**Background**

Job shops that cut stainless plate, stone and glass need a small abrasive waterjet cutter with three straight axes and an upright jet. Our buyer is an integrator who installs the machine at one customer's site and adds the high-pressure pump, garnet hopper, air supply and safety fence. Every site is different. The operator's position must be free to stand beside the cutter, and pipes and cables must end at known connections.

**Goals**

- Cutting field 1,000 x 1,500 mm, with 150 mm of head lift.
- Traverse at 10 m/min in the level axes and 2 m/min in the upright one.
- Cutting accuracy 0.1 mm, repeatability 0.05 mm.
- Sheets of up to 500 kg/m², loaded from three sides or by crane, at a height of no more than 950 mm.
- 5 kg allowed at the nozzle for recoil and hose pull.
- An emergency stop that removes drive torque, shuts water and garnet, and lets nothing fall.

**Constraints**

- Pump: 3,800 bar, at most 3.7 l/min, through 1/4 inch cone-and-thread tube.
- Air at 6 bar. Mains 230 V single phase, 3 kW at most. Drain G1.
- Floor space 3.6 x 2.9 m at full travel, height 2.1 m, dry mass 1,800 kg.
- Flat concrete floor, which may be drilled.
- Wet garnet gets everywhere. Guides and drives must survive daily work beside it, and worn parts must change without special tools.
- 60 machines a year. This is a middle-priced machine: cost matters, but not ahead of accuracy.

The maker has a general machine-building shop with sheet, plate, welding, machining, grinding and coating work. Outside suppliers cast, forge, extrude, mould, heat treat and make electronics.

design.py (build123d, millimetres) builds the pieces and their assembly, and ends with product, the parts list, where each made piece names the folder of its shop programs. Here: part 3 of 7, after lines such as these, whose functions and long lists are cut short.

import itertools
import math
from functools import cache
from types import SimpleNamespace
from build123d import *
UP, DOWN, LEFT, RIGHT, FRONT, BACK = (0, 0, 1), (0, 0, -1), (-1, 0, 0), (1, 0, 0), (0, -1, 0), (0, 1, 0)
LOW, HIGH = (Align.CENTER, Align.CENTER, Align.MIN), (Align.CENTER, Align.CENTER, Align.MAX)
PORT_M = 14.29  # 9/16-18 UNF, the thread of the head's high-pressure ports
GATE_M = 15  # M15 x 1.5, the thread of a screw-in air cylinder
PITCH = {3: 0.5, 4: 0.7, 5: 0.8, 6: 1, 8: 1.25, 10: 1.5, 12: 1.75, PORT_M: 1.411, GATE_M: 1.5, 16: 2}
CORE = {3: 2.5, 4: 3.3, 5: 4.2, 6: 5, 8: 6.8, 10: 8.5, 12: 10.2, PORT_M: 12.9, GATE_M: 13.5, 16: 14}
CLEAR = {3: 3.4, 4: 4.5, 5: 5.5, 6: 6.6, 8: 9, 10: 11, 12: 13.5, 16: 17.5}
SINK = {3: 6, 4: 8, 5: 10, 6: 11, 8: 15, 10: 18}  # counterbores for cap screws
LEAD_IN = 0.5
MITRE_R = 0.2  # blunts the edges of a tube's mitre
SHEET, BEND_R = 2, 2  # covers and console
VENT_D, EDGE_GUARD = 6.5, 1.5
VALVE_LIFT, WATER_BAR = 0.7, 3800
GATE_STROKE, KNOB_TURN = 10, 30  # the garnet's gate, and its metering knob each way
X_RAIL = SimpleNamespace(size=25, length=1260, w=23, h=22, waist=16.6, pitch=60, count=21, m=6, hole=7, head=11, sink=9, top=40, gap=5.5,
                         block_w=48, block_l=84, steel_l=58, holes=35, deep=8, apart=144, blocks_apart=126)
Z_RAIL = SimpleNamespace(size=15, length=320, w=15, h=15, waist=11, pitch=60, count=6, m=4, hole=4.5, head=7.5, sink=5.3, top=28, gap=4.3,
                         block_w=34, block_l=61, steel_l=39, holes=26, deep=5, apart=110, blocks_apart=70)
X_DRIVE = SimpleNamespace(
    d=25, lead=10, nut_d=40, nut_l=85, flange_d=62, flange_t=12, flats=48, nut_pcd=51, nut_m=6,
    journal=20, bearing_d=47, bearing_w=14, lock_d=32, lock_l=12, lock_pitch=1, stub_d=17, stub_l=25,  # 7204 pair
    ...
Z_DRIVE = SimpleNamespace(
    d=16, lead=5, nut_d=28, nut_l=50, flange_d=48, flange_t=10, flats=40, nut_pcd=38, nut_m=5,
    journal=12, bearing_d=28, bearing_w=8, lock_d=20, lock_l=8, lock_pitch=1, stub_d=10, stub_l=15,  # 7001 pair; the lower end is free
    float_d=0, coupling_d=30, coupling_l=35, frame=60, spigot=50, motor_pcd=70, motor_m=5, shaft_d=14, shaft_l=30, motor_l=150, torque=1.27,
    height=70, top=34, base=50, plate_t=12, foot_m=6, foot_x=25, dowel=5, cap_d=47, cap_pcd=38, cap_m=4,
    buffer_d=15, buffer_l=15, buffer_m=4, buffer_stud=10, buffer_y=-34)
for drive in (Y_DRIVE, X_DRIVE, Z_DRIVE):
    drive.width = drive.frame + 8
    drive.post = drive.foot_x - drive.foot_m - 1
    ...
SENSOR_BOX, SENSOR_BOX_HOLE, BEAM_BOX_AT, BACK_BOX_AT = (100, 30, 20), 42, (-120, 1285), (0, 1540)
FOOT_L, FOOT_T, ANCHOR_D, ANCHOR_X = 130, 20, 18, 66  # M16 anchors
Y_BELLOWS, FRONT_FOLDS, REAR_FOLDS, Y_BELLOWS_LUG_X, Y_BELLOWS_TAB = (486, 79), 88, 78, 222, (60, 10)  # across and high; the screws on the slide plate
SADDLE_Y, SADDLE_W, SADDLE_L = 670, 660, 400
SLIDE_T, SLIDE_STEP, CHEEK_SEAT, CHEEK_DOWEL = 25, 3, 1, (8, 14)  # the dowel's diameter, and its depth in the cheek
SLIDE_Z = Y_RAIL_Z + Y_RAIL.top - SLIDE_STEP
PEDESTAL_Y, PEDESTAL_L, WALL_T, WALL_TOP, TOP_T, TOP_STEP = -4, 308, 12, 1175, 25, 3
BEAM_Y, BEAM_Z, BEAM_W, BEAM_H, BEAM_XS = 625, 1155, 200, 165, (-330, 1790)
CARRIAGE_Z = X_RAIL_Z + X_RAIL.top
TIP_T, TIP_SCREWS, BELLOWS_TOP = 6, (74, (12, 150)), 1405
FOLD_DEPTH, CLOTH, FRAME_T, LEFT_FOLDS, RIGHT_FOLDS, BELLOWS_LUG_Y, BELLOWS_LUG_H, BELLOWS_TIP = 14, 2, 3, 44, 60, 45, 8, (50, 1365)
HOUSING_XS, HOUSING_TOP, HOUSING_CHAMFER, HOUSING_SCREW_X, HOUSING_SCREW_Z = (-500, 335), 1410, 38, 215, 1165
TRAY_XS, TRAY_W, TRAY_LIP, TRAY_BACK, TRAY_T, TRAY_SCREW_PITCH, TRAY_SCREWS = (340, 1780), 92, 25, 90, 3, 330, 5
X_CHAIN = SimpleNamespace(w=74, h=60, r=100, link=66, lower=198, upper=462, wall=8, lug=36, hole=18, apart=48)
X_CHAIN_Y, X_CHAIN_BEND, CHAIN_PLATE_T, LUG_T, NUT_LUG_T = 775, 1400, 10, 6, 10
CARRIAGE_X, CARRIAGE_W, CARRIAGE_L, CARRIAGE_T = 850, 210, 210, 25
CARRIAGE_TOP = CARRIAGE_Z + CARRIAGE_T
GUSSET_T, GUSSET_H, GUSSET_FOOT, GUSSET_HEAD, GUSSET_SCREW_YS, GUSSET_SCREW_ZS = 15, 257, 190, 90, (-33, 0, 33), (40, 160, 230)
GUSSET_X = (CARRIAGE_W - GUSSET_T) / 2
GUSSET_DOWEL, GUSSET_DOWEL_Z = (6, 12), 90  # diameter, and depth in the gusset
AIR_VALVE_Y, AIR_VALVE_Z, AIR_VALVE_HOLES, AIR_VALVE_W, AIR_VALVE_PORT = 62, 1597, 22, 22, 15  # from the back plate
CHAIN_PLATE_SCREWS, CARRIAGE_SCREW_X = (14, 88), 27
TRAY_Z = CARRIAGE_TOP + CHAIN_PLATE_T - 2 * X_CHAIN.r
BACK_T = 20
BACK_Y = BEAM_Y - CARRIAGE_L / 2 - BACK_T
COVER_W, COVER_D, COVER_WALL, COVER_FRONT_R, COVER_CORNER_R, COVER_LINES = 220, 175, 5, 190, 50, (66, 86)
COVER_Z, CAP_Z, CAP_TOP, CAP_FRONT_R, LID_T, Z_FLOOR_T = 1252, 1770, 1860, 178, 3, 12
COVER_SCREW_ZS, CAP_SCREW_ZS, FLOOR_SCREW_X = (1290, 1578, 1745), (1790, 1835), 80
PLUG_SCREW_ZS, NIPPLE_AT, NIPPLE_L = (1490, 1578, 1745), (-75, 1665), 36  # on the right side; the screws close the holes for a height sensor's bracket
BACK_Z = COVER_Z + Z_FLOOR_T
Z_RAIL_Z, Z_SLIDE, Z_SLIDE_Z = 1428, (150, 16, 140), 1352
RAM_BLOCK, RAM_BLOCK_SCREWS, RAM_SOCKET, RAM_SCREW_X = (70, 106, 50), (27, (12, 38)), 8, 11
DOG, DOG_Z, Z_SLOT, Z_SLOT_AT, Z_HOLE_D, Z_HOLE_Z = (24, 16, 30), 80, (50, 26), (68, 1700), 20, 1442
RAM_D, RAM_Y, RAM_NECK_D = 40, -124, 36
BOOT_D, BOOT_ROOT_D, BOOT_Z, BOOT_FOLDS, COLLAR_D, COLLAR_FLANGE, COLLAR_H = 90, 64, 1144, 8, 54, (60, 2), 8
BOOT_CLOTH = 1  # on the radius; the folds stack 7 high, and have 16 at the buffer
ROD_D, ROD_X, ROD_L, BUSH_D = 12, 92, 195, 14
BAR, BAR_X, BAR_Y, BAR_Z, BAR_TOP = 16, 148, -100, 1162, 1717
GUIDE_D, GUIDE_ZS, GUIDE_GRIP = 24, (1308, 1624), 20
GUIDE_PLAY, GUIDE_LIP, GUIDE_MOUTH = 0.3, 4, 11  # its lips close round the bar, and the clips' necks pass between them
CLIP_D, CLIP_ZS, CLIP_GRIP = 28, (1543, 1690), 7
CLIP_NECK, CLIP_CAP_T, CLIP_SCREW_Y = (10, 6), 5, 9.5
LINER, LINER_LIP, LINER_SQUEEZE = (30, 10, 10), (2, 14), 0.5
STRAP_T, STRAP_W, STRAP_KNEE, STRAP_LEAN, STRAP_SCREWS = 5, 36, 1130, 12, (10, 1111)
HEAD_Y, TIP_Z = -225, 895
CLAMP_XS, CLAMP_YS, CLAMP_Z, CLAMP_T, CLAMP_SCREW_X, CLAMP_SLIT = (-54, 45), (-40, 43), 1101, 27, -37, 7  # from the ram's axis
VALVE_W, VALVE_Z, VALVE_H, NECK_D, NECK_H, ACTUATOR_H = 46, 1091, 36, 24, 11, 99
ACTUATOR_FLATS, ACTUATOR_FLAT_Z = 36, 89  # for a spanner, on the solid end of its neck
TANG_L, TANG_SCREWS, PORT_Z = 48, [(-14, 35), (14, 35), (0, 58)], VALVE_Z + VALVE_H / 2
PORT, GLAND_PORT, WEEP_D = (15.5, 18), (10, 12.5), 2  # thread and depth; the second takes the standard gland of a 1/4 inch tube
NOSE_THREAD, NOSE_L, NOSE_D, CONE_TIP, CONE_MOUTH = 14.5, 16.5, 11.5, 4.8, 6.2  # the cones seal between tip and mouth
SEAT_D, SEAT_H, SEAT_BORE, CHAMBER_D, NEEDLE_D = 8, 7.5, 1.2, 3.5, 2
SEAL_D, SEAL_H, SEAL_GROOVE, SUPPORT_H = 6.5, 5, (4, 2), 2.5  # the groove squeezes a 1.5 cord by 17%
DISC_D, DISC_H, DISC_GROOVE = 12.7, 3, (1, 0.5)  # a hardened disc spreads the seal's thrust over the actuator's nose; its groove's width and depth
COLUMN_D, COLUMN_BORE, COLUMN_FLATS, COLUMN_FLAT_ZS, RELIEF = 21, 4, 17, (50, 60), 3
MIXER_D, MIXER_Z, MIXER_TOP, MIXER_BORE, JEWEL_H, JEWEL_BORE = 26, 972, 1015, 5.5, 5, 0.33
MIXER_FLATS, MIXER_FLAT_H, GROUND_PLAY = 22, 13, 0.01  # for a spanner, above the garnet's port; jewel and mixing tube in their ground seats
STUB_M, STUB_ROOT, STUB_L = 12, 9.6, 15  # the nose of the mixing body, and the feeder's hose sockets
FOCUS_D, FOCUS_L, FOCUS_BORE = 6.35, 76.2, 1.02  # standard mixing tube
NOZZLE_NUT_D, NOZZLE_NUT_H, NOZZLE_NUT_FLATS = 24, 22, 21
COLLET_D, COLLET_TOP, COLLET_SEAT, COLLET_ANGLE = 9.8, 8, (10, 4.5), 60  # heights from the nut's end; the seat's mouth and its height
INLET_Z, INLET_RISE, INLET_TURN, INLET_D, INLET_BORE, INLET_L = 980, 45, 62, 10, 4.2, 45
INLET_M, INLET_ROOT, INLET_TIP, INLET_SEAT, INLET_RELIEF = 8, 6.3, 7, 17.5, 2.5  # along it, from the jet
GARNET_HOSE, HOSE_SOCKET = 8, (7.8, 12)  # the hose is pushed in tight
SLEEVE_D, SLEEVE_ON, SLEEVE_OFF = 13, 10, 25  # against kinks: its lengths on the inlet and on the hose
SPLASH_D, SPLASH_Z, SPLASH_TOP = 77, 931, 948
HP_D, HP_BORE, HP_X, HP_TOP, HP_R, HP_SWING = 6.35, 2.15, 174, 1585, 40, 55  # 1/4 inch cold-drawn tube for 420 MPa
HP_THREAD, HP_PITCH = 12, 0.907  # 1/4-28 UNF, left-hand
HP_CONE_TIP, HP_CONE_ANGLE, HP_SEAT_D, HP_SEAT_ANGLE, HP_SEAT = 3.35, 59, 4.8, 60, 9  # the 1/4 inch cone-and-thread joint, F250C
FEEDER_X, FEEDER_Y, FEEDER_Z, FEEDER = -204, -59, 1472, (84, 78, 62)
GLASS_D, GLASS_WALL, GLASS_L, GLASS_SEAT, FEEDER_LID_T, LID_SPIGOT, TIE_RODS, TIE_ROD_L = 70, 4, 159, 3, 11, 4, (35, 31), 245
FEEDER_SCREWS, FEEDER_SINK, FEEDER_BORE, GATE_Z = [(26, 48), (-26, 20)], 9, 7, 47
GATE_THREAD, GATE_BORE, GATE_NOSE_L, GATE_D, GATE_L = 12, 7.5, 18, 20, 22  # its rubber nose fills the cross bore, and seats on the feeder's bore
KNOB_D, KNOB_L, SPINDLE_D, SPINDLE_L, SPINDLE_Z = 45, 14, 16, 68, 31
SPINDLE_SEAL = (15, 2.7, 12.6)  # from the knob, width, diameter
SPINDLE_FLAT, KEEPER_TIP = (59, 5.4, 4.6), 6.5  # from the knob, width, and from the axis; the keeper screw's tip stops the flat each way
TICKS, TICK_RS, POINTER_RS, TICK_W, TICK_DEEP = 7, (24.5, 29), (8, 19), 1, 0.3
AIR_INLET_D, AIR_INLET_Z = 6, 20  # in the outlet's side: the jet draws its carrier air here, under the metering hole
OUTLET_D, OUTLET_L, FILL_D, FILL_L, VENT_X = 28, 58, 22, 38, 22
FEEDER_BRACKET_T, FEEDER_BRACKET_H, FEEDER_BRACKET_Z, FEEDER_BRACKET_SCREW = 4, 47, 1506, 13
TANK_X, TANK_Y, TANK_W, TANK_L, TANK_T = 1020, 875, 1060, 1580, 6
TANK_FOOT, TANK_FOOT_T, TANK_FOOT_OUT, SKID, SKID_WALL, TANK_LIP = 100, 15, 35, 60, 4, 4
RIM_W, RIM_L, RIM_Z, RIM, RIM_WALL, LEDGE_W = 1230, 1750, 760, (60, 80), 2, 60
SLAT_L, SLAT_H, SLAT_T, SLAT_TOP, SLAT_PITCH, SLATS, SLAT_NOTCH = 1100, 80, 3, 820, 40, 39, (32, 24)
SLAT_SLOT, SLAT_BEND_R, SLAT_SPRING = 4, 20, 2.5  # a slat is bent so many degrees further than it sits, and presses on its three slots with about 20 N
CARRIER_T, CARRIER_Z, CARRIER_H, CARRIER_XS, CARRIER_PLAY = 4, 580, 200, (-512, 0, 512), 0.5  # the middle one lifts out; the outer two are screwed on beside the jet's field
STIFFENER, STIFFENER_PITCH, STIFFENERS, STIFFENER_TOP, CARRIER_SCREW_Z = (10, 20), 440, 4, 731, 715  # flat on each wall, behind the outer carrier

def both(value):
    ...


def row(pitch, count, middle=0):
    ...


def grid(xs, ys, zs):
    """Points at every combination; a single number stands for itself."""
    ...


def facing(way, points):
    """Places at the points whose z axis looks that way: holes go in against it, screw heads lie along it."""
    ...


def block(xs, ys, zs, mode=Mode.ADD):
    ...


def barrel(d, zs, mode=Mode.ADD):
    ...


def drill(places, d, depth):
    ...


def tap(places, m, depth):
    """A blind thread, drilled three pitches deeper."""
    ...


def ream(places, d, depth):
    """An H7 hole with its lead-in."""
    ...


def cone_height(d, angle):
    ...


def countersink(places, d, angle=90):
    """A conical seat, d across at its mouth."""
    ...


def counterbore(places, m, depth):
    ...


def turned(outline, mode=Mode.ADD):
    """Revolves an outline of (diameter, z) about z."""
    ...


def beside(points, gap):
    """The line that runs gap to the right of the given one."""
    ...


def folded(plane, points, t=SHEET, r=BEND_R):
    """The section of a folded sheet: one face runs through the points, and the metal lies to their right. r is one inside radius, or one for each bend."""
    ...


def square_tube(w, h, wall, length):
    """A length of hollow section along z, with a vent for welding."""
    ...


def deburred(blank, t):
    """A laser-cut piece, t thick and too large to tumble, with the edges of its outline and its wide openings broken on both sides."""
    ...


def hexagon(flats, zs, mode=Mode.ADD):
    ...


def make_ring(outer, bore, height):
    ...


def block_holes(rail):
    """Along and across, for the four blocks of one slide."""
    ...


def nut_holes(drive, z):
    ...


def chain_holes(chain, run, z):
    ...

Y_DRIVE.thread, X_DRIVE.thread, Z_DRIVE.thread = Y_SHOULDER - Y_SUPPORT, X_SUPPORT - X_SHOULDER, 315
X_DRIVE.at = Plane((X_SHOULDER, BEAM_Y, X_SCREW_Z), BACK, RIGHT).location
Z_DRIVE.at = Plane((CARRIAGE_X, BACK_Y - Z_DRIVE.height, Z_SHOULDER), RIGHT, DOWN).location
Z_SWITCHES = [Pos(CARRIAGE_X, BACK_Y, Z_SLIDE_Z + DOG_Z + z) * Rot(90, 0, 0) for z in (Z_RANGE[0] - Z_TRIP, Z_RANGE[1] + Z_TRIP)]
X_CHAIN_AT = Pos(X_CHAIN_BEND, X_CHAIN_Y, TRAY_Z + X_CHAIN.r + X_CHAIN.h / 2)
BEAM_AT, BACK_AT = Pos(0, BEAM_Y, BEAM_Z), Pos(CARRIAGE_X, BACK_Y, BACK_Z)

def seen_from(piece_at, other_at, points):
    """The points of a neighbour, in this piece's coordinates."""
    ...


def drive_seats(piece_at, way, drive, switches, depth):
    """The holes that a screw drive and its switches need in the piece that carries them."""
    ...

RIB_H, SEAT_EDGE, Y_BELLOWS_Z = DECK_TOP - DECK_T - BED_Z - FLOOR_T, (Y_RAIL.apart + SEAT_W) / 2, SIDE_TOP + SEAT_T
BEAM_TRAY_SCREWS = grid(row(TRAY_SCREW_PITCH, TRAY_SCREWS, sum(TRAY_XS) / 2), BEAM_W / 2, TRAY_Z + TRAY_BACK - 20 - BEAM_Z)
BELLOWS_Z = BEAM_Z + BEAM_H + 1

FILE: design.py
def make_housing_end():
    """Closes the housing behind the beam; the cables pass under it."""
    with BuildPart() as end:
        block((-SHEET, 0), (BEAM_Y + BEAM_W / 2 + 3 - SADDLE_Y - PEDESTAL_Y - PEDESTAL_L / 2, 0), (TRAY_Z + X_CHAIN.h - HOUSING_TOP, -SHEET))
    return end.part


def chain_tray_blank():
    """On the beam's rear face; z = 0 is where the chain lies."""
    line = [(TRAY_W, TRAY_LIP), (TRAY_W, -TRAY_T), (0, -TRAY_T), (0, TRAY_BACK)]
    at = Pos(sum(TRAY_XS) / 2, BEAM_Y + BEAM_W / 2, TRAY_Z)
    with BuildPart() as tray:
        extrude(folded(Plane.YZ, line, TRAY_T, TRAY_T), amount=(TRAY_XS[1] - TRAY_XS[0]) / 2, both=True)
        drill(facing(FRONT, seen_from(at, BEAM_AT, BEAM_TRAY_SCREWS)), CLEAR[5], TRAY_T)
        drill(facing(UP, seen_from(at, X_CHAIN_AT, chain_holes(X_CHAIN, "lower", -X_CHAIN.r - X_CHAIN.h / 2))), CLEAR[5], TRAY_T)
    return tray.part


def make_chain_tray():
    return deburred(chain_tray_blank(), TRAY_T)


def bellows_section(size, x, inset, band):
    half, top = size[0] / 2 - inset, size[1] - inset
    side = [(half - band, top - band), (half - band, 0), (half, 0), (half, top)]
    return Wire.make_polygon([(x, y, z) for y, z in [*side, *[(-y, z) for y, z in side[::-1]]]])


def pleats(size, length, folds, lug_x, lug_y):
    """Pleated cloth along x between two end frames, one of which has two lugs."""
    top, step = size[1], (length / 2 - FRAME_T) / folds
    add(Solid.make_loft([bellows_section(size, FRAME_T + k * step, FOLD_DEPTH * (1 - k % 2), CLOTH) for k in range(2 * folds + 1)], ruled=True))
    for x in (0, length - FRAME_T):
        extrude(Face(bellows_section(size, x, 0, FOLD_DEPTH + CLOTH)), amount=FRAME_T, dir=RIGHT)
    for y in both(lug_y):
        block((lug_x, lug_x + FRAME_T), row(16, 2, y), (top, top + 2 * BELLOWS_LUG_H))
    drill(facing(LEFT, grid(lug_x, both(lug_y), top + BELLOWS_LUG_H)), CLEAR[4], FRAME_T)


def make_y_bellows(length, folds):
    """Spans both rails under the way cover; x = 0 is the end whose tab lies on the slide plate, and the lugs go to the bulkhead."""
    (apart, reach), tab = Y_BELLOWS_TAB, SLIDE_Z + SLIDE_T - Y_BELLOWS_Z
    with BuildPart() as bellows:
        pleats(Y_BELLOWS, length, folds, length - FRAME_T, Y_BELLOWS_LUG_X)
        block((-2 * reach, 0), both(apart + reach), (tab, tab + FRAME_T))
        drill(facing(DOWN, grid(-reach, both(apart), tab)), CLEAR[4], FRAME_T)
    return bellows.part


def make_bellows(length, folds, root):
    """x = 0 is the end on the carriage. The other end is screwed to the motor bracket (root) or the tip plate."""
    top, tab = BELLOWS_TOP - BELLOWS_Z, CARRIAGE_TOP - BELLOWS_Z
    with BuildPart() as bellows:
        pleats((BEAM_W, top), length, folds, 0, BELLOWS_LUG_Y)
        if root:
            block((length - FRAME_T, length), both(BELLOWS_LUG_Y / 2), (tab, top))
            block((length, length + X_DRIVE.plate_t + 1), both(BELLOWS_LUG_Y / 2), (tab, tab + FRAME_T))
            drill(facing(DOWN, grid(length + 1 + X_DRIVE.plate_t / 2, both(BELLOWS_LUG_Y / 3), tab)), CLEAR[4], FRAME_T)
        else:
            block((length - FRAME_T, length), both(BEAM_W / 2), (BELLOWS_TIP[1] - BELLOWS_Z - 12, top))
            drill(facing(RIGHT, grid(length, both(BELLOWS_TIP[0]), BELLOWS_TIP[1] - BELLOWS_Z)), CLEAR[4], FRAME_T)
    return bellows.part


# ---------------------------------------------------------------- X carriage

CHAIN_PLATE_HOLES = grid(both(CHAIN_PLATE_SCREWS[0]), CHAIN_PLATE_SCREWS[1], 0)

AIR_VALVE_AT = Pos(CARRIAGE_X - GUSSET_X + GUSSET_T / 2, BACK_Y + BACK_T + AIR_VALVE_Y, AIR_VALVE_Z)


def make_carriage_plate():
    along, across = block_holes(X_RAIL)
    with BuildPart() as plate:
        Box(CARRIAGE_W, CARRIAGE_L, CARRIAGE_T, align=LOW)
        counterbore(facing(UP, grid(along, across, CARRIAGE_T)), X_RAIL.m, CARRIAGE_T)
        drill(facing(UP, grid(both(X_DRIVE.housing_holes[1]), both(X_DRIVE.housing_holes[0]), CARRIAGE_T)), CLEAR[X_DRIVE.housing_m], CARRIAGE_T)
        drill(facing(UP, grid(both(GUSSET_X), GUSSET_SCREW_YS, CARRIAGE_T)), CLEAR[8], CARRIAGE_T)
        tap(facing(UP, [(x, y, CARRIAGE_T) for x, y, z in CHAIN_PLATE_HOLES]), 6, 12)
        tap(facing(FRONT, grid(both(CARRIAGE_SCREW_X), -CARRIAGE_L / 2, CARRIAGE_T / 2)), 8, 17)
    return plate.part


def make_gusset():
    """y = 0 is its face to the back plate."""
    middle = CARRIAGE_L / 2
    with BuildPart() as gusset:
        with BuildSketch(Plane.YZ) as outline:
            Polygon((0, 0), (GUSSET_FOOT, 0), (GUSSET_HEAD, GUSSET_H), (0, GUSSET_H), align=None)
            fillet(outline.vertices().sort_by_distance((GUSSET_HEAD, GUSSET_H, 0))[0], 12)
        extrude(amount=GUSSET_T / 2, both=True)
        tap(facing(DOWN, grid(0, [middle + y for y in GUSSET_SCREW_YS], 0)), 8, 17)
        tap(facing(FRONT, grid(0, 0, GUSSET_SCREW_ZS)), 6, 17)
        ream(facing(FRONT, [(0, 0, GUSSET_DOWEL_Z)]), GUSSET_DOWEL[0], GUSSET_DOWEL[1] + 3)
        drill(facing(RIGHT, grid(GUSSET_T / 2, row(2 * BELLOWS_LUG_Y, 2, middle), BELLOWS_TOP + BELLOWS_LUG_H - CARRIAGE_TOP)), 4, GUSSET_T)
        drill(facing(RIGHT, grid(GUSSET_T / 2, AIR_VALVE_Y, row(2 * AIR_VALVE_HOLES, 2, AIR_VALVE_Z - CARRIAGE_TOP))), CLEAR[4], GUSSET_T)
        drill(facing(RIGHT, [(GUSSET_T / 2, AIR_VALVE_Y, AIR_VALVE_Z - CARRIAGE_TOP)]), AIR_VALVE_PORT, GUSSET_T)
    return gusset.part


def make_chain_plate():
    holes = seen_from(Pos(CARRIAGE_X, BEAM_Y, CARRIAGE_TOP), X_CHAIN_AT, chain_holes(X_CHAIN, "upper", X_CHAIN.r - X_CHAIN.h / 2))
    tongue, near, far, end = 28, CARRIAGE_L / 2 + 5, X_CHAIN_Y - BEAM_Y + X_CHAIN.w / 2, holes[0][0] + X_CHAIN.hole
    with BuildPart() as plate:
        with BuildSketch() as outline:
            Polygon((-tongue, CHAIN_PLATE_SCREWS[1] - 14), (tongue, CHAIN_PLATE_SCREWS[1] - 14), (tongue, near), (end, near), (end, far), (-tongue, far), align=None)
            fillet(outline.vertices(), 6)
        extrude(amount=CHAIN_PLATE_T)
        drill(facing(DOWN, CHAIN_PLATE_HOLES), CLEAR[6], CHAIN_PLATE_T)
        drill(facing(UP, holes), 5, CHAIN_PLATE_T)
    return plate.part


def make_air_valve():
    """Two valves on one supply, seated on x = 0. The first opens the water, by a fitting that reaches through the gusset; the second opens the garnet."""
    with BuildPart() as valve:
        block((0, 2 * AIR_VALVE_W), both(16), both(AIR_VALVE_HOLES + 8))
        for x in (0, AIR_VALVE_W):  # coils
            block((x + 1, x + AIR_VALVE_W - 1), both(14), (-AIR_VALVE_HOLES - 48, -AIR_VALVE_HOLES - 8))
        with Locations(*facing(LEFT, [(0, 0, 0)])):
            Cylinder(AIR_VALVE_PORT / 2 - 1, GUSSET_T + 22, align=LOW)
        drill(facing(LEFT, grid(0, 0, both(AIR_VALVE_HOLES))), 4, 12)
    return valve.part


# ---------------------------------------------------------------- Z unit

Z_SLIDE_Y = -Z_RAIL.top
Z_FRONT = Z_SLIDE_Y - Z_SLIDE[1]
Z_BUFFER_Y = Z_SLIDE_Y - Z_SLIDE[1] / 2
RAM_TOP, RAM_NECK_Z = Z_SLIDE_Z + RAM_SOCKET, CLAMP_Z + CLAMP_T
GUSSET_SCREWS = grid(both(GUSSET_X), 0, [CARRIAGE_TOP + z - BACK_Z for z in GUSSET_SCREW_ZS])
GUSSET_DOWELS = grid(both(GUSSET_X), BACK_T, CARRIAGE_TOP + GUSSET_DOWEL_Z - BACK_Z)
CARRIAGE_SCREWS = grid(both(CARRIAGE_SCREW_X), 0, CARRIAGE_Z + CARRIAGE_T / 2 - BACK_Z)
FEEDER_BRACKET_ZS = row(2 * FEEDER_BRACKET_SCREW, 2, FEEDER_BRACKET_Z)
STRAP_X = CLAMP_XS[1]


def make_back_plate():
    half = CARRIAGE_W / 2
    with BuildPart() as plate:
        block(both(half), (0, BACK_T), (0, CAP_TOP - LID_T - BACK_Z))
        with BuildSketch(Plane.XZ):
            with Locations((Z_SLOT_AT[0], Z_SLOT_AT[1] - BACK_Z)):
                SlotOverall(*Z_SLOT, rotation=90)
        extrude(amount=-BACK_T, mode=Mode.SUBTRACT)
        tap(facing(FRONT, grid(both(Z_RAIL.apart / 2), 0, row(Z_RAIL.pitch, Z_RAIL.count, Z_RAIL_Z - BACK_Z))), Z_RAIL.m, 12)
        drive_seats(BACK_AT, FRONT, Z_DRIVE, Z_SWITCHES, BACK_T)
        drill(facing(FRONT, [(0, 0, Z_HOLE_Z - BACK_Z)]), Z_HOLE_D, BACK_T)
        drill(facing(FRONT, GUSSET_SCREWS), CLEAR[6], BACK_T)
        ream(facing(BACK, GUSSET_DOWELS), GUSSET_DOWEL[0], BACK_T)
        drill(facing(FRONT, CARRIAGE_SCREWS), CLEAR[8], BACK_T)
        for way in (LEFT, RIGHT):
            tap(facing(way, grid(way[0] * half, BACK_T / 2, [z - BACK_Z for z in COVER_SCREW_ZS + CAP_SCREW_ZS])), 5, 13)
        tap(facing(LEFT, grid(-half, BACK_T / 2, [z - BACK_Z for z in FEEDER_BRACKET_ZS])), 5, 13)
        drill(facing(FRONT, grid(row(2 * SENSOR_BOX_HOLE, 2, BACK_BOX_AT[0]), 0, BACK_BOX_AT[1] - BACK_Z)), 4, BACK_T)
        tap(facing(DOWN, grid(both(FLOOR_SCREW_X), BACK_T / 2, 0)), 6, 15)
    return plate.part


def cover_outline(inset):
    with BuildSketch() as outline:
        with Locations((0, BACK_T)):
            Rectangle(COVER_W - 2 * inset, 2 * COVER_D, align=(Align.CENTER, Align.MAX))
        with Locations((0, COVER_FRONT_R - COVER_D)):
            Circle(COVER_FRONT_R - inset, mode=Mode.INTERSECT)
        fillet([v for v in outline.vertices() if v.Y < 0 and abs(v.X) > 1], COVER_CORNER_R - inset)
    return outline.sketch


def cover_section():
    with BuildSketch() as section:
        add(cover_outline(0))
        add(cover_outline(COVER_WALL), mode=Mode.SUBTRACT)
        lines = [(x, COVER_FRONT_R - COVER_D - math.sqrt(COVER_FRONT_R ** 2 - x ** 2)) for line in COVER_LINES for x in both(line)]
        with Locations(*lines):
            Circle(1.2, mode=Mode.SUBTRACT)
    return section.sketch


def make_z_cover():
    with BuildPart() as cover:
        extrude(cover_section(), amount=CAP_Z - COVER_Z)
        for way in (LEFT, RIGHT):
            drill(facing(way, grid(way[0] * COVER_W / 2, BACK_T / 2, [z - COVER_Z for z in COVER_SCREW_ZS])), CLEAR[5], COVER_WALL)
        drill(facing(LEFT, grid(-COVER_W / 2, BACK_T / 2, [z - COVER_Z for z in FEEDER_BRACKET_ZS])), CLEAR[5], COVER_WALL)
        drill(facing(RIGHT, grid(COVER_W / 2, BAR_Y, [z - COVER_Z for z in GUIDE_ZS])), 5, COVER_WALL)
        drill(facing(RIGHT, grid(COVER_W / 2, BAR_Y, [z - COVER_Z for z in PLUG_SCREW_ZS])), 8, COVER_WALL)
        drill(facing(RIGHT, [(COVER_W / 2, NIPPLE_AT[0], NIPPLE_AT[1] - COVER_Z)]), 6, COVER_WALL)
    return cover.part


def make_grease_nipple():  # its line to the Z blocks and nut is not drawn
    with BuildPart() as nipple:
        barrel(6, (-COVER_WALL, 0))
        barrel(9, (0, NIPPLE_L - 14))
        hexagon(11, (NIPPLE_L - 14, NIPPLE_L - 8))
        turned([(0, NIPPLE_L - 8), (4.5, NIPPLE_L - 8), (4.5, NIPPLE_L - 5), (6.5, NIPPLE_L - 3), (5, NIPPLE_L), (0, NIPPLE_L)])  # DIN 71412 head
    return nipple.part


def cap_outline(inset):  # the cover's outline, with a short flat between its rolled bends
    half, centre = COVER_W / 2, COVER_FRONT_R - COVER_D
    lean = math.asin((half - COVER_CORNER_R) / (COVER_FRONT_R - COVER_CORNER_R))
    apex = centre - COVER_FRONT_R / math.cos(lean)
    side = [(half, BACK_T), (half, apex + half * math.tan(lean))]
    with BuildSketch() as outline:
        Polygon(*beside([*side, (0, apex), *[(-x, y) for x, y in side[::-1]]], inset)[::-1], align=None)
        fillet(outline.vertices().group_by(Axis.Y)[1], COVER_CORNER_R - inset)
        fillet(outline.vertices().sort_by(Axis.Y)[0], CAP_FRONT_R - inset)
    return outline.sketch


def make_z_cap():
    with BuildPart() as cap:
        extrude(cap_outline(0) - cap_outline(COVER_WALL), amount=CAP_TOP - LID_T - CAP_Z, dir=UP)
        for way in (LEFT, RIGHT):
            drill(facing(way, grid(way[0] * COVER_W / 2, BACK_T / 2, [z - CAP_Z for z in CAP_SCREW_ZS])), CLEAR[5], COVER_WALL)
    return cap.part


def make_z_lid():
    with BuildPart() as lid:
        extrude(cap_outline(0), amount=LID_T, dir=UP)
    return lid.part


def make_z_floor():
    """z = 0 is its top."""
    with BuildPart() as floor:
        extrude(cover_outline(COVER_WALL + 0.4), amount=-Z_FLOOR_T)
        ream(facing(UP, [(0, RAM_Y, 0)]), COLLAR_D, Z_FLOOR_T)
        drill(facing(UP, grid(both(FLOOR_SCREW_X), BACK_T / 2, 0)), CLEAR[6], Z_FLOOR_T)
        drill(facing(UP, [(0, Z_BUFFER_Y, 0)]), Z_DRIVE.buffer_m, Z_FLOOR_T)
        ream(facing(UP, [(ROD_X, BAR_Y, 0)]), BUSH_D, Z_FLOOR_T)
    return floor.part


def make_z_slide():
    width, t, height = Z_SLIDE
    along, across = block_holes(Z_RAIL)
    with BuildPart() as slide:
        block(both(width / 2), (-t, 0), (0, height))
        drill(facing(BACK, grid(across, 0, [height / 2 + z for z in along])), CLEAR[Z_RAIL.m], t)
        drill(facing(BACK, grid(both(RAM_BLOCK_SCREWS[0]), 0, RAM_BLOCK_SCREWS[1])), CLEAR[6], t)
        drill(facing(BACK, grid(0, 0, row(DOG[2] / 2, 2, DOG_Z))), CLEAR[4], t)
    return slide.part


def make_switch_dog():
    with BuildPart() as dog:
        Box(*DOG)
        drill(facing(FRONT, grid(0, -DOG[1] / 2, both(DOG[2] / 4))), 4, DOG[1])
    return dog.part


def make_ram_block():
    """Joins slide, ball nut and ram; y = 0 is its face to the slide."""
    width, depth, height = RAM_BLOCK
    nut_y, ram_y = -Z_DRIVE.height - Z_FRONT, RAM_Y - Z_FRONT
    with BuildPart() as holder:
        block(both(width / 2), (-depth, 0), (0, height))
        ream(facing(UP, [(0, nut_y, height)]), Z_DRIVE.nut_d, height)
        tap(facing(UP, [(x, y + nut_y, z) for x, y, z in nut_holes(Z_DRIVE, height)]), Z_DRIVE.nut_m, 12)
        ream(facing(DOWN, [(0, ram_y, 0)]), RAM_D, RAM_SOCKET)
        drill(facing(UP, grid(both(RAM_SCREW_X), ram_y, height)), CLEAR[8], height)
        tap(facing(BACK, grid(both(RAM_BLOCK_SCREWS[0]), 0, RAM_BLOCK_SCREWS[1])), 6, 12)
    return holder.part


RAM_OUTLINE = [(RAM_NECK_D - 1.03, 0), (RAM_NECK_D - 0.03, LEAD_IN), (RAM_NECK_D - 0.03, CLAMP_T), (RAM_D - 0.03, CLAMP_T),
               (RAM_D - 0.03, RAM_TOP - CLAMP_Z - LEAD_IN), (RAM_D - 1.03, RAM_TOP - CLAMP_Z)]


def make_ram():
    with BuildPart() as ram:
        turned([(0, 0), *RAM_OUTLINE, (0, RAM_TOP - CLAMP_Z)])
        tap(facing(UP, grid(both(RAM_SCREW_X), 0, RAM_TOP - CLAMP_Z)), 8, 16)
    return ram.part


def make_boot_collar():
    """Pressed into the Z floor from above, so that the boot pulls it onto its flange."""
    seat, (flange, t), bore = COLLAR_D + 0.08, COLLAR_FLANGE, RAM_D + 2
    with BuildPart() as collar:
        turned([(bore, -COLLAR_H), (seat - 2, -COLLAR_H), (seat, 1 - COLLAR_H), (seat, Z_FLOOR_T), (flange, Z_FLOOR_T), (flange, Z_FLOOR_T + t), (bore, Z_FLOOR_T + t)])
    return collar.part


def make_rod_bush():
    with BuildPart() as bush:
        turned([(ROD_D + 0.1, -11), (BUSH_D - 1, -11), (BUSH_D + 0.06, -10.2), (BUSH_D + 0.06, 0), (20, 0), (20, 1), (ROD_D + 0.1, 1)])
    return bush.part


def make_boot():
    """z = 0 is its upper cuff's end, under the Z floor."""
    cuff, step = RAM_NECK_Z + 2 - COVER_Z, (COVER_Z - COLLAR_H - BOOT_Z) / (2 * BOOT_FOLDS)
    folds = [(BOOT_D if k % 2 else BOOT_ROOT_D, -COLLAR_H - k * step) for k in range(2 * BOOT_FOLDS + 1)]
    with BuildPart() as boot:
        turned([(COLLAR_D, 0), (BOOT_ROOT_D, 0), *folds, (RAM_D + 8, folds[-1][1] - 4), (RAM_D + 8, cuff), (RAM_D - 0.03, cuff), (RAM_D - 0.03, folds[-1][1] - 2),
                *[(d - 2 * BOOT_CLOTH, z) for d, z in folds[::-1]], (COLLAR_D, -COLLAR_H)])
    return boot.part


def make_guide_rod():
    with BuildPart() as rod:
        barrel(ROD_D, (0, ROD_L))
        chamfer(rod.edges().filter_by(GeomType.CIRCLE), LEAD_IN)
        tap(facing(DOWN, [(0, 0, 0)]), 6, 14)
    return rod.part


def clamp_outline():
    (x0, x1), (y0, y1), half = CLAMP_XS, CLAMP_YS, VALVE_W / 2
    nose = HEAD_Y - RAM_Y + half + 1
    with BuildSketch() as outline:
        Polygon((x0, y0), (-half, y0), (-half, nose), (half, nose), (half, y0), (x1, y0), (x1, y1), (x0, y1), align=None)
        fillet([v for v in outline.vertices() if abs(abs(v.X) - half) < 0.1 and abs(v.Y - y0) < 0.1], 6.5)
    return outline.sketch


def make_head_clamp():
    """A slit collar on the ram, whose axis is the origin, with a nose for the valve."""
    (x0, x1), y0, head = CLAMP_XS, CLAMP_YS[0], HEAD_Y - RAM_Y
    with BuildPart() as clamp:
        extrude(clamp_outline(), amount=CLAMP_T)
        ream(facing(UP, [(0, 0, CLAMP_T)]), RAM_NECK_D, CLAMP_T)
        block((x0, 0), both(CLAMP_SLIT / 2), (0, CLAMP_T), Mode.SUBTRACT)
        drill(facing(FRONT, [(CLAMP_SCREW_X, y0, CLAMP_T / 2)]), CLEAR[8], -y0)
        tap(facing(FRONT, [(CLAMP_SCREW_X, CLAMP_SLIT / 2, CLAMP_T / 2)]), 8, 19)
        tap(facing(DOWN, [(x, y + head, 0) for x, y in TANG_SCREWS]), 5, 12)
        tap(facing(RIGHT, grid(x1, row(2 * STRAP_SCREWS[0], 2, BAR_Y - RAM_Y), STRAP_SCREWS[1] - CLAMP_Z)), 5, 10)
    return clamp.part


def make_bar_strap():
    """z = 0 is its top."""
    line = [(STRAP_X, CLAMP_Z - BAR_Z), (STRAP_X, STRAP_KNEE - BAR_Z), (STRAP_X + STRAP_LEAN, 0), (BAR_X + BAR / 2 + 4, 0)]
    with BuildPart() as strap:
        extrude(folded(Plane.XZ, line, STRAP_T, STRAP_T), amount=STRAP_W / 2, both=True)
        drill(facing(LEFT, grid(STRAP_X, both(STRAP_SCREWS[0]), STRAP_SCREWS[1] - BAR_Z)), CLEAR[5], STRAP_T)
        drill(facing(UP, grid((ROD_X, BAR_X), 0, 0)), CLEAR[6], STRAP_T)
    return strap.part


def make_pipe_bar():
    with BuildPart() as bar:
        Box(BAR, BAR, BAR_TOP - BAR_Z, align=LOW)
        tap(facing(DOWN, [(0, 0, 0)]), 6, 14)
        drill(facing(RIGHT, grid(BAR / 2, 0, [z - BAR_Z for z in CLIP_ZS])), 5, BAR)
        drill(facing(RIGHT, grid(BAR / 2, 0, [z - BAR_Z for z in GUIDE_ZS])), CLEAR[8], BAR)  # the guides' screws come out through these
    return bar.part


GUIDE_WAY = row(BAR + 2 * GUIDE_PLAY, 2, BAR_X - COVER_W / 2)
GUIDE_L = GUIDE_WAY[1] + GUIDE_LIP
CLIP_TUBE = HP_X - BAR_X - BAR / 2
CLIP_FLOOR = CLIP_TUBE - (LINER[2] - LINER_SQUEEZE) / 2
CLIP_L = 2 * CLIP_TUBE - CLIP_FLOOR


def post(d, length, grip):
    """A round post along z, held by one sunk M5 screw."""
    barrel(d, (0, length))
    drill(facing(UP, [(0, 0, length)]), CLEAR[5], length)
    drill(facing(UP, [(0, 0, length)]), SINK[5], length - grip)


def make_bar_guide():
    """The bar slides in its T-slot."""
    with BuildPart() as guide:
        post(GUIDE_D, GUIDE_L, GUIDE_GRIP)
        block(both(GUIDE_D), both(BAR / 2 + GUIDE_PLAY), GUIDE_WAY, Mode.SUBTRACT)
        block(both(GUIDE_D), both(GUIDE_MOUTH / 2), (GUIDE_WAY[1], GUIDE_L), Mode.SUBTRACT)
    return guide.part


def make_pipe_clip():
    """With its cap it squeezes a rubber liner round the tube: the lower clip takes the machine's tube, the upper one the pump's whip."""
    with BuildPart() as clip:
        post(CLIP_D, CLIP_L, CLIP_GRIP)
        block(both(CLIP_D), both(LINER[1] / 2), (CLIP_FLOOR, CLIP_L), Mode.SUBTRACT)
        for side in both(1):
            block(both(CLIP_D), (side * CLIP_NECK[0] / 2, side * CLIP_D), (0, CLIP_NECK[1]), Mode.SUBTRACT)
        drill(facing(UP, grid(0, both(CLIP_SCREW_Y), CLIP_L)), 4, CLIP_L)
    return clip.part


def make_clip_cap():
    with BuildPart() as cap:
        barrel(CLIP_D, (0, CLIP_CAP_T))
        drill(facing(DOWN, grid(0, both(CLIP_SCREW_Y), 0)), CLEAR[4], CLIP_CAP_T)
    return cap.part


def make_clip_liner():
    """A lip at each end keeps it in the clip."""
    with BuildPart() as liner:
        Box(*LINER)
        with Locations(*grid(both((LINER[0] - LINER_LIP[0]) / 2), 0, 0)):
            Box(*LINER_LIP, LINER[2])
        drill(facing(RIGHT, [(LINER[0] / 2, 0, 0)]), HP_D - 0.2, LINER[0])
    return liner.part


# ---------------------------------------------------------------- Cutting head

COLUMN_L = VALVE_Z - NECK_H - MIXER_TOP
INLET_WAY = Vector(0, 0, 1).rotate(Axis.Y, 90 - INLET_RISE).rotate(Axis.Z, INLET_TURN)
CONE_IN = (CONE_MOUTH - CONE_TIP) / 2
SEAT_Z = NOSE_L - NECK_H - CONE_IN  # this and the next two from the underside of the valve's block
SEAT_FLOOR, SEAL_TOP = SEAT_Z + SEAT_H - CONE_IN, VALVE_H + NECK_H - PORT[1]
JEWEL_Z = MIXER_TOP - NOSE_L + CONE_IN - JEWEL_H
HP_CONE, HP_SUNK = cone_height(HP_D - HP_CONE_TIP, HP_CONE_ANGLE), cone_height(HP_SEAT_D - HP_CONE_TIP, HP_SEAT_ANGLE)
HP_TIP = HP_SEAT - HP_SUNK
HP_RUN = (BAR_Y - HEAD_Y) / math.sin(math.radians(HP_SWING))
HP_KNEE = HP_X - HP_RUN * math.cos(math.radians(HP_SWING))
NOZZLE_NUT_Z, NOZZLE_NUT_THREAD = MIXER_Z - STUB_L - COLLET_TOP, NOZZLE_NUT_H - COLLET_TOP + 0.5


def port(way, at, size, wall):
    """A high-pressure port, with a weep hole from the front that lets a leak out before it reaches the thread."""
    drill(facing(way, [at]), PORT_M, size[0])
    drill(facing(way, [at]), CORE[PORT_M], size[1])
    drill(facing(FRONT, [Vector(at) - Vector(way) * sum(size) / 2 + Vector(FRONT) * wall]), WEEP_D, wall)


def make_valve_body():
    """z = 0 is the underside of its block."""
    half = VALVE_W / 2
    top, foot, side = (0, 0, VALVE_H + NECK_H), (0, 0, -NECK_H), (half, 0, VALVE_H / 2)
    with BuildPart() as body:
        Box(VALVE_W, VALVE_W, VALVE_H, align=LOW)
        barrel(NECK_D, (-NECK_H, VALVE_H + NECK_H))
        block(both(half), (0, half + TANG_L), (0, CLAMP_Z - VALVE_Z))
        for way, mouth, size in ((UP, top, PORT), (DOWN, foot, PORT), (RIGHT, side, GLAND_PORT)):
            port(way, mouth, size, half)
        drill(facing(UP, [top]), SEAL_D, PORT[1] + SUPPORT_H + SEAL_H)
        countersink(facing(UP, [(0, 0, SEAL_TOP)]), SEAL_D + 0.8)
        drill(facing(DOWN, [foot]), SEAT_D + 0.1, NECK_H + SEAT_FLOOR)
        countersink(facing(DOWN, [(0, 0, SEAT_FLOOR)]), CONE_MOUTH)
        Hole(CHAMBER_D / 2)
        drill(facing(RIGHT, [side]), HP_D + 0.15, half - HP_SEAT)
        countersink(facing(RIGHT, [(HP_SEAT, 0, VALVE_H / 2)]), HP_SEAT_D, HP_SEAT_ANGLE)
        drill(facing(RIGHT, [side]), HP_BORE, half)
        drill(facing(DOWN, [(x, y, 0) for x, y in TANG_SCREWS]), CLEAR[5], CLAMP_Z - VALVE_Z)
    return body.part


def make_actuator():
    """Springs shut the valve and air opens it. Its nose holds the support disc on the port's floor; z = 0 is the top of the valve's block."""
    nose, end = SEAL_TOP + DISC_H - VALVE_H, NECK_H - NOSE_THREAD
    with BuildPart() as case:
        turned([(NEEDLE_D + 0.1, nose), (NOSE_D, nose), (NOSE_D, end), (PORT_M, end), (PORT_M, 12), (68, 12), (78, 19), (78, 41), (42, 65), (42, 96),
                (37, ACTUATOR_H), (5, ACTUATOR_H), (5, 92), (0, 92), (0, 88), (34, 88), (34, 58), (66, 38), (66, 18), (NEEDLE_D + 0.1, 18)])
        with Locations(*facing(LEFT, [(-19, 0, 72)])):  # silencer
            Cylinder(4.5, 19, align=LOW)
        for side in both(1):
            block((side * ACTUATOR_FLATS / 2, side * ACTUATOR_FLATS), both(ACTUATOR_FLATS), (ACTUATOR_FLAT_Z, ACTUATOR_H), Mode.SUBTRACT)
    return case.part


def make_needle():
    """Needle, piston and spring stem; z = 0 is the top of the valve's block."""
    with BuildPart() as needle:
        barrel(NEEDLE_D, (SEAT_Z + SEAT_H - VALVE_H, 19))
        barrel(65.9, (19, 29))
        barrel(12, (29, 88 - VALVE_LIFT))
    return needle.part


def make_needle_seal():
    """Its O-ring seals in the bore and presses it on the needle; z = 0 is its middle."""
    root, width = SEAL_GROOVE
    with BuildPart() as seal:
        barrel(SEAL_D - 0.05, both(SEAL_H / 2))
        chamfer(seal.edges().sort_by(Axis.Z)[0], LEAD_IN)
        turned([(root, -width / 2), (SEAL_D, -width / 2), (SEAL_D, width / 2), (root, width / 2)], Mode.SUBTRACT)
        Hole(NEEDLE_D / 2)
    return seal.part


def make_support_disc():
    """The groove under the actuator's nose leads what leaks along the needle to the weep hole."""
    width, depth = DISC_GROOVE
    with BuildPart() as disc:
        barrel(DISC_D, (0, DISC_H))
        Hole((NEEDLE_D + 0.1) / 2)
        block(both(width / 2), both(DISC_D), (DISC_H - depth, DISC_H), Mode.SUBTRACT)
    return disc.part


def make_valve_seat():
    """The collimation tube clamps it between two cones; it can be turned over."""
    cone = (SEAT_D - CONE_TIP) / 2
    with BuildPart() as seat:
        turned([(SEAT_BORE, 0), (CONE_TIP, 0), (SEAT_D, cone), (SEAT_D, SEAT_H - cone), (CONE_TIP, SEAT_H), (SEAT_BORE, SEAT_H)])
    return seat.part


def column_end(shoulder, way):
    """Relief, thread and nose of the collimation tube, from the mating body's face outward."""
    return [(d, shoulder + way * z) for d, z in [(COLUMN_D, -RELIEF), (NOSE_D, -RELIEF), (NOSE_D, 0), (PORT_M, 0), (PORT_M, NOSE_THREAD - PITCH[PORT_M]),
                                                 (NOSE_D, NOSE_THREAD), (NOSE_D, NOSE_L)]]


def make_collimation_tube():
    with BuildPart() as tube:
        turned([(COLUMN_BORE, -NOSE_L), *column_end(0, -1)[::-1], *column_end(COLUMN_L, 1), (COLUMN_BORE, COLUMN_L + NOSE_L)])
        countersink(facing(DOWN, [(0, 0, -NOSE_L)]) + facing(UP, [(0, 0, COLUMN_L + NOSE_L)]), CONE_MOUTH)
        for side in both(1):
            block((side * COLUMN_FLATS / 2, side * COLUMN_D), both(COLUMN_D), COLUMN_FLAT_ZS, Mode.SUBTRACT)
    return tube.part


STUB = [(STUB_ROOT, -STUB_L), (STUB_M, 1.2 - STUB_L), (STUB_M, -RELIEF), (STUB_ROOT, -RELIEF), (STUB_ROOT, 0)]
INLET_FACE = Vector(0, 0, INLET_Z - MIXER_Z) + INLET_WAY * INLET_SEAT


def make_mixing_body():
    """The seats of jewel and mixing tube are ground in one holding, and keep the jet within 0.15 of the tube's axis."""
    height = MIXER_TOP - MIXER_Z
    with BuildPart() as body:
        turned([(MIXER_BORE, -STUB_L), *STUB, (MIXER_D - 4, 0), (MIXER_D, 2), (MIXER_D, height - 1), (MIXER_D - 2, height), (MIXER_BORE, height)])
        port(UP, (0, 0, height), PORT, MIXER_D / 2)
        drill(facing(UP, [(0, 0, height)]), SEAT_D, MIXER_TOP - JEWEL_Z)
        drill(facing(DOWN, [(0, 0, -STUB_L)]), FOCUS_D, TIP_Z + FOCUS_L - MIXER_Z + STUB_L)
        for side in both(1):
            block(both(MIXER_D), (side * MIXER_FLATS / 2, side * MIXER_D), (height - MIXER_FLAT_H, height), Mode.SUBTRACT)
        drill(facing(-INLET_WAY, [INLET_FACE]), INLET_D + 0.5, MIXER_D)  # spot face
        tap(facing(INLET_WAY, [INLET_FACE]), INLET_M, INLET_SEAT - INLET_TIP + 1.5)
    return body.part


def make_garnet_inlet():
    """z = 0 is on the jet."""
    neck = INLET_SEAT - INLET_RELIEF
    with BuildPart() as inlet:
        turned([(INLET_BORE, INLET_TIP), (INLET_ROOT, INLET_TIP), (INLET_M, INLET_TIP + 0.85), (INLET_M, neck), (INLET_ROOT, neck), (INLET_ROOT, INLET_SEAT),
                (INLET_D, INLET_SEAT), (INLET_D, INLET_L - 0.3), (INLET_D - 0.6, INLET_L), (INLET_BORE, INLET_L)])
        drill(facing(UP, [(0, 0, INLET_L)]), *HOSE_SOCKET)
    return inlet.part


def make_hose_sleeve():
    """z = 0 is the inlet's end."""
    with BuildPart() as sleeve:
        turned([(INLET_D - 0.4, -SLEEVE_ON), (SLEEVE_D, -SLEEVE_ON), (SLEEVE_D, SLEEVE_OFF - 2), (SLEEVE_D - 2, SLEEVE_OFF), (GARNET_HOSE + 0.2, SLEEVE_OFF),
                (GARNET_HOSE + 0.2, 0), (INLET_D - 0.4, 0)])
    return sleeve.part


def collet_cone(d):
    """The point of the nut's cone that has this diameter."""
    return d, COLLET_SEAT[1] - (COLLET_SEAT[0] - d) / 2 / math.tan(math.radians(COLLET_ANGLE / 2))


def make_nozzle_nut():
    """Its cone closes the collet on the mixing tube."""
    bore, core = FOCUS_D + 0.25, CORE[STUB_M]
    with BuildPart() as nut:
        turned([(bore, 0), (NOZZLE_NUT_D - 8, 0), (NOZZLE_NUT_D, 4), (NOZZLE_NUT_D, NOZZLE_NUT_H), (core, NOZZLE_NUT_H), (core, COLLET_SEAT[1]), COLLET_SEAT, collet_cone(bore)])
        drill(facing(UP, [(0, 0, NOZZLE_NUT_H)]), STUB_M, NOZZLE_NUT_THREAD)
        for side in both(1):
            block((side * NOZZLE_NUT_FLATS / 2, side * NOZZLE_NUT_D), both(NOZZLE_NUT_D), (0, NOZZLE_NUT_H / 2), Mode.SUBTRACT)
    return nut.part


def make_collet():
    """z = 0 is the nut's end."""
    tip, bore = collet_cone(FOCUS_D + 1), FOCUS_D - 0.04
    with BuildPart() as collet:
        turned([(bore, tip[1]), tip, collet_cone(COLLET_D), (COLLET_D, COLLET_TOP), (bore, COLLET_TOP)])
        block((0, COLLET_D), both(0.4), (0, COLLET_TOP), Mode.SUBTRACT)
    return collet.part


def make_mixing_tube():
    with BuildPart() as tube:
        turned([(FOCUS_BORE, 0), (3, 0), (FOCUS_D - GROUND_PLAY, 6), (FOCUS_D - GROUND_PLAY, FOCUS_L), (4.5, FOCUS_L), (FOCUS_BORE, FOCUS_L - 8)])
    return tube.part


def make_jewel():
    d = SEAT_D - GROUND_PLAY
    with BuildPart() as jewel:
        turned([(2, 0), (d, 0), (d, JEWEL_H - (d - CONE_TIP) / 2), (CONE_TIP, JEWEL_H), (JEWEL_BORE, JEWEL_H), (JEWEL_BORE, JEWEL_H - 1), (2, JEWEL_H - 2)])
    return jewel.part


def make_splash_guard():
    height, grip = SPLASH_TOP - SPLASH_Z, FOCUS_D - 0.5
    with BuildPart() as guard:
        with BuildSketch(Plane.XZ):
            with BuildLine():
                rim = ThreePointArc((SPLASH_D / 2, 0), (0.38 * SPLASH_D, 0.45 * height), (12, 0.7 * height))
                Polyline(rim @ 1, (11, height), (grip / 2, height), (grip / 2, 0.4 * height), (12, 0.5 * height))
                hollow = ThreePointArc((12, 0.5 * height), (0.36 * SPLASH_D, 0.3 * height), (SPLASH_D / 2 - 4, 0))
                Line(hollow @ 1, rim @ 0)
            make_face()
        revolve(axis=Axis.Z)
    return guard.part

def make_pressure_tube():
    """From the valve's port, on the head's axis, to the coupling beside the cover."""
    start, top = Vector(HP_TIP + HP_CONE, 0, 0), Vector(HP_X, BAR_Y - HEAD_Y, HP_TOP - PORT_Z - HP_CONE)
    with BuildPart() as tube:
        with BuildLine() as path:
            FilletPolyline(start, (HP_KNEE, 0, 0), (HP_X, BAR_Y - HEAD_Y, 0), top, radius=HP_R)
        with BuildSketch(Plane.YZ.offset(start.X)):
            Circle(HP_D / 2)
            Circle(HP_BORE / 2, mode=Mode.SUBTRACT)
        sweep(path=path.wire())
        with Locations(*facing(LEFT, [start]), *facing(UP, [top])):
            Cone(HP_D / 2, HP_CONE_TIP / 2, HP_CONE, align=LOW)
            Cylinder(HP_BORE / 2, HP_CONE, align=LOW, mode=Mode.SUBTRACT)
    return tube.part


def make_gland_nut():
    """z = 0 is the valve body's face."""
    with BuildPart() as gland:
        barrel(PORT_M, (0.5 - GLAND_PORT[0], 4))
        hexagon(16, (4, 18))
        barrel(9.7, (-GLAND_PORT[0], -4), Mode.SUBTRACT)  # room for the collar
        Hole(HP_D / 2 + 0.1)
    return gland.part


def make_pressure_coupling():
    """The pump's whip comes in at the top; z = 0 is the end of the machine's tube."""
    with BuildPart() as coupling:
        hexagon(20, (-2, 30))
        barrel(15, (1 - HP_THREAD, 39))
        barrel(HP_D, (-HP_THREAD, -HP_SUNK), Mode.SUBTRACT)
        countersink(facing(DOWN, [(0, 0, -HP_SUNK)]), HP_SEAT_D, HP_SEAT_ANGLE)
        barrel(HP_D, (28, 39), Mode.SUBTRACT)
        Hole(HP_BORE / 2)
    return coupling.part


# ---------------------------------------------------------------- Garnet feeder

TIE_ROD_AT = grid(both(TIE_RODS[0]), both(TIE_RODS[1]), 0)
LID_SPIGOT_D = GLASS_D - 2 * GLASS_WALL - 0.6
FEEDER_LID_Z = FEEDER[2] - GLASS_SEAT + GLASS_L
KNOB_PLACE, GATE_PLACE = Plane((0, -FEEDER[1] / 2, SPINDLE_Z), RIGHT, FRONT).location, Plane((-FEEDER[0] / 2, 0, GATE_Z), UP, LEFT).location
TICK_PLACES, POINTER_PLACE = [KNOB_PLACE * Rot(0, 0, a) for a in row(2 * KNOB_TURN / (TICKS - 1), TICKS)], Pos(0, 0, KNOB_L)
KEEPER_Y, UNION_Z = SPINDLE_FLAT[0] - FEEDER[1] / 2, GATE_L + 8


def engrave(places, rs):
    """A line along each place's y axis, between two radii."""
    for place in places:
        with BuildSketch(Plane(place)) as line:
            with Locations((0, sum(rs) / 2)):
                SlotCenterToCenter(rs[1] - rs[0], TICK_W, rotation=90)
        extrude(line.sketch, amount=-TICK_DEEP, mode=Mode.SUBTRACT)


def make_feeder_body():
    width, depth, height = FEEDER
    top = facing(UP, [(0, 0, height)])
    with BuildPart() as body:
        Box(width, depth, height, align=LOW)
        drill(top, GLASS_D + 0.4, GLASS_SEAT)
        drill(top, FEEDER_BORE, height)
        drill(facing(DOWN, TIE_ROD_AT), CLEAR[5], height)
        tap(facing(DOWN, [(0, 0, 0)]), STUB_M, STUB_L + 1)
        ream(facing(FRONT, [(0, -depth / 2, SPINDLE_Z)]), SPINDLE_D, depth)
        screws = facing(FRONT, [(x, -depth / 2, z) for x, z in FEEDER_SCREWS])
        drill(screws, CLEAR[5], depth)
        drill(screws, SINK[5], FEEDER_SINK)
        keeper = facing(DOWN, [(0, KEEPER_Y, 0)])
        drill(keeper, 5, SPINDLE_Z)
        drill(keeper, VENT_D, 12)
        tap([GATE_PLACE], GATE_M, GATE_THREAD + 2 * PITCH[GATE_M])
        drill([GATE_PLACE], GATE_BORE, width / 2)  # it ends on the bore's axis, and leaves no pocket
        engrave(TICK_PLACES, TICK_RS)
    return body.part


def make_feeder_lid():
    """z = 0 lies on the glass."""
    with BuildPart() as lid:
        Box(*FEEDER[:2], FEEDER_LID_T, align=LOW)
        barrel(LID_SPIGOT_D, (-LID_SPIGOT, 0))
        drill(facing(UP, [(x, y, FEEDER_LID_T) for x, y, _ in TIE_ROD_AT]), CLEAR[5], FEEDER_LID_T)
        for x, m in ((0, STUB_M), (VENT_X, 10)):
            drill(facing(UP, [(x, 0, FEEDER_LID_T)]), m, FEEDER_LID_T + LID_SPIGOT)
    return lid.part


def make_feeder_vent():
    """An elbow with a sintered filter, seated on z = 0."""
    with BuildPart() as vent:
        barrel(10, (-10, 18))
        hexagon(12, (0, 5))
        with Locations(*facing(RIGHT, [(-6, 0, 15)])):
            Cylinder(6.5, 30, align=LOW)
        with BuildSketch(Plane.YZ.offset(24)):
            with Locations((0, 15)):
                RegularPolygon(7.5, 6, major_radius=False)
        extrude(amount=8)
        with Locations(*facing(RIGHT, [(32, 0, 15)])):
            Cone(7, 5.5, 9, align=LOW)
    return vent.part


def make_feeder_glass():
    return make_ring(GLASS_D, GLASS_D - 2 * GLASS_WALL, GLASS_L)


def hose_stub(d, length):
    """A screwed-in socket for a hose."""
    with BuildPart() as stub:
        turned([(FEEDER_BORE, -STUB_L), *STUB, (d, 0), (d, length - 1), (d - 2, length), (FEEDER_BORE, length)])
        drill(facing(UP, [(0, 0, length)]), *HOSE_SOCKET)
    return stub.part


def make_feeder_outlet():
    with BuildPart() as outlet:
        add(hose_stub(OUTLET_D, OUTLET_L))
        drill(facing(RIGHT, [(OUTLET_D / 2, 0, AIR_INLET_Z)]), AIR_INLET_D, OUTLET_D / 2)
    return outlet.part


def make_feeder_inlet():
    return hose_stub(FILL_D, FILL_L)


def make_metering_knob():
    """Turning it from stop to stop takes the cross hole from open to shut; z = 0 is the feeder's face."""
    d, (at, width, root), (flat_at, flat_w, flat) = SPINDLE_D - 0.06, SPINDLE_SEAL, SPINDLE_FLAT
    across = Vector(BACK).rotate(Axis.Z, -KNOB_TURN)
    with BuildPart() as knob:
        turned([(0, -SPINDLE_L), (d - 1, -SPINDLE_L), (d, LEAD_IN - SPINDLE_L), (d, 0.2), (KNOB_D, 0.2), (KNOB_D, KNOB_L - 1.5), (KNOB_D - 3, KNOB_L), (0, KNOB_L)])
        turned([(root, -at - width / 2), (SPINDLE_D, -at - width / 2), (SPINDLE_D, width / 2 - at), (root, width / 2 - at)], Mode.SUBTRACT)
        block(both(SPINDLE_D), (-SPINDLE_D, -flat), row(flat_w, 2, -flat_at), Mode.SUBTRACT)
        drill(facing(across, [across * SPINDLE_D / 2 - Vector(UP) * FEEDER[1] / 2]), FEEDER_BORE, SPINDLE_D)
        engrave([POINTER_PLACE], POINTER_RS)
    return knob.part


def make_garnet_gate():
    """A screw-in air cylinder: its spring shuts the feeder, and air opens it; z = 0 is its seat."""
    with BuildPart() as gate:
        barrel(GATE_M, (-GATE_THREAD, 0))
        hexagon(19, (0, 6))
        barrel(GATE_D, (6, GATE_L))
        barrel(5.1, (-GATE_THREAD, 0), Mode.SUBTRACT)
        barrel(10.1, (0, GATE_STROKE + 4), Mode.SUBTRACT)
    return gate.part


def make_gate_rod():
    with BuildPart() as rod:
        barrel(5, (GATE_NOSE_L - FEEDER[0] / 2, 0))
        barrel(10, (0, 4))
    return rod.part


def make_gate_nose():
    """z = 0 is on the feeder's bore."""
    with BuildPart() as nose:
        with BuildSketch(Plane.XZ):
            Circle(GATE_BORE / 2)
            Rectangle(GATE_BORE, GATE_NOSE_L, align=(Align.CENTER, Align.MIN))
            split(bisect_by=Plane.YZ)
        revolve(axis=Axis.Z)
    return nose.part


def make_tube_union():
    """Joins the two lengths of the water valve's air tube; its cup clips on the gate's end."""
    with BuildPart() as union:
        barrel(GATE_D + 3, (GATE_L - 4, GATE_L + 2))
        with Locations(Pos(0, 0, UNION_Z) * Rot(0, 90, 0)):
            Cylinder(6.5, 40)
        barrel(GATE_D, (0, GATE_L), Mode.SUBTRACT)
    return union.part


def make_feeder_bracket():
    """On the cover's left side; y = 0 is the back plate's front."""
    face = FEEDER_Y + FEEDER[1] / 2
    with BuildPart() as bracket:
        extrude(folded(Plane.XY, [(-COVER_W / 2, BACK_T), (-COVER_W / 2, face), (FEEDER_X - FEEDER[0] / 2, face)], FEEDER_BRACKET_T, FEEDER_BRACKET_T),
                amount=FEEDER_BRACKET_H / 2, both=True)
        drill(facing(RIGHT, grid(-COVER_W / 2, BACK_T / 2, both(FEEDER_BRACKET_SCREW))), CLEAR[5], FEEDER_BRACKET_T)
        drill(facing(FRONT, [(FEEDER_X + x, face, FEEDER_Z + z - FEEDER_BRACKET_Z) for x, z in FEEDER_SCREWS]), CLEAR[5], FEEDER_BRACKET_T)
    return bracket.part


# ---------------------------------------------------------------- Tank

TANK_IN_W, TANK_IN_L = TANK_W - 2 * TANK_T, TANK_L - 2 * TANK_T
SLAT_KINK = (SLAT_SLOT - SLAT_T) / CARRIER_XS[-1]  # as it sits, a slat touches the front wall of its middle slot and the rear walls of the outer two
STIFFENER_YS = row(STIFFENER_PITCH, STIFFENERS)
TANK_FOOT_AT = [(size - TANK_FOOT) / 2 + TANK_FOOT_OUT for size in (TANK_W, TANK_L)]


def make_tank_foot():
    with BuildPart() as foot:
        Box(TANK_FOOT, TANK_FOOT, TANK_FOOT_T, align=LOW)
        fillet(foot.edges().filter_by(Axis.Z), 6)
        drill(facing(UP, [(TANK_FOOT / 2 - 20, TANK_FOOT / 2 - 20, TANK_FOOT_T)]), ANCHOR_D, TANK_FOOT_T)
    return foot.part


def mitred_tube(w, h, wall, length):
    """Along x, its outer face on y = 0 and its underside on z = 0."""
    with BuildPart() as tube:
        with BuildSketch(Plane.YZ):
            with Locations((w / 2, h / 2)):
                RectangleRounded(w, h, 2 * wall)
                RectangleRounded(w - 2 * wall, h - 2 * wall, wall, mode=Mode.SUBTRACT)
        extrude(amount=length / 2, both=True)
        with BuildSketch(Plane.XY.offset(-1)):
            Polygon((-length / 2 - 1, -1), (length / 2 + 1, -1), (length / 2 - w - 1, w + 1), (w + 1 - length / 2, w + 1), align=None)
        extrude(amount=h + 2, mode=Mode.INTERSECT)
        fillet([edge for end in tube.faces() if end.inner_wires() for edge in end.outer_wire().edges()], MITRE_R)
        drill(facing(DOWN, [(0, w / 4 if wall == RIM_WALL else w / 2, 0)]), VENT_D, wall)
    return tube.part


def make_skid_end():
    return mitred_tube(SKID, SKID, SKID_WALL, TANK_W)


def make_skid_side():
    return mitred_tube(SKID, SKID, SKID_WALL, TANK_L)


def make_skid_tie():
    return square_tube(SKID, SKID, SKID_WALL, TANK_W - 2 * SKID)
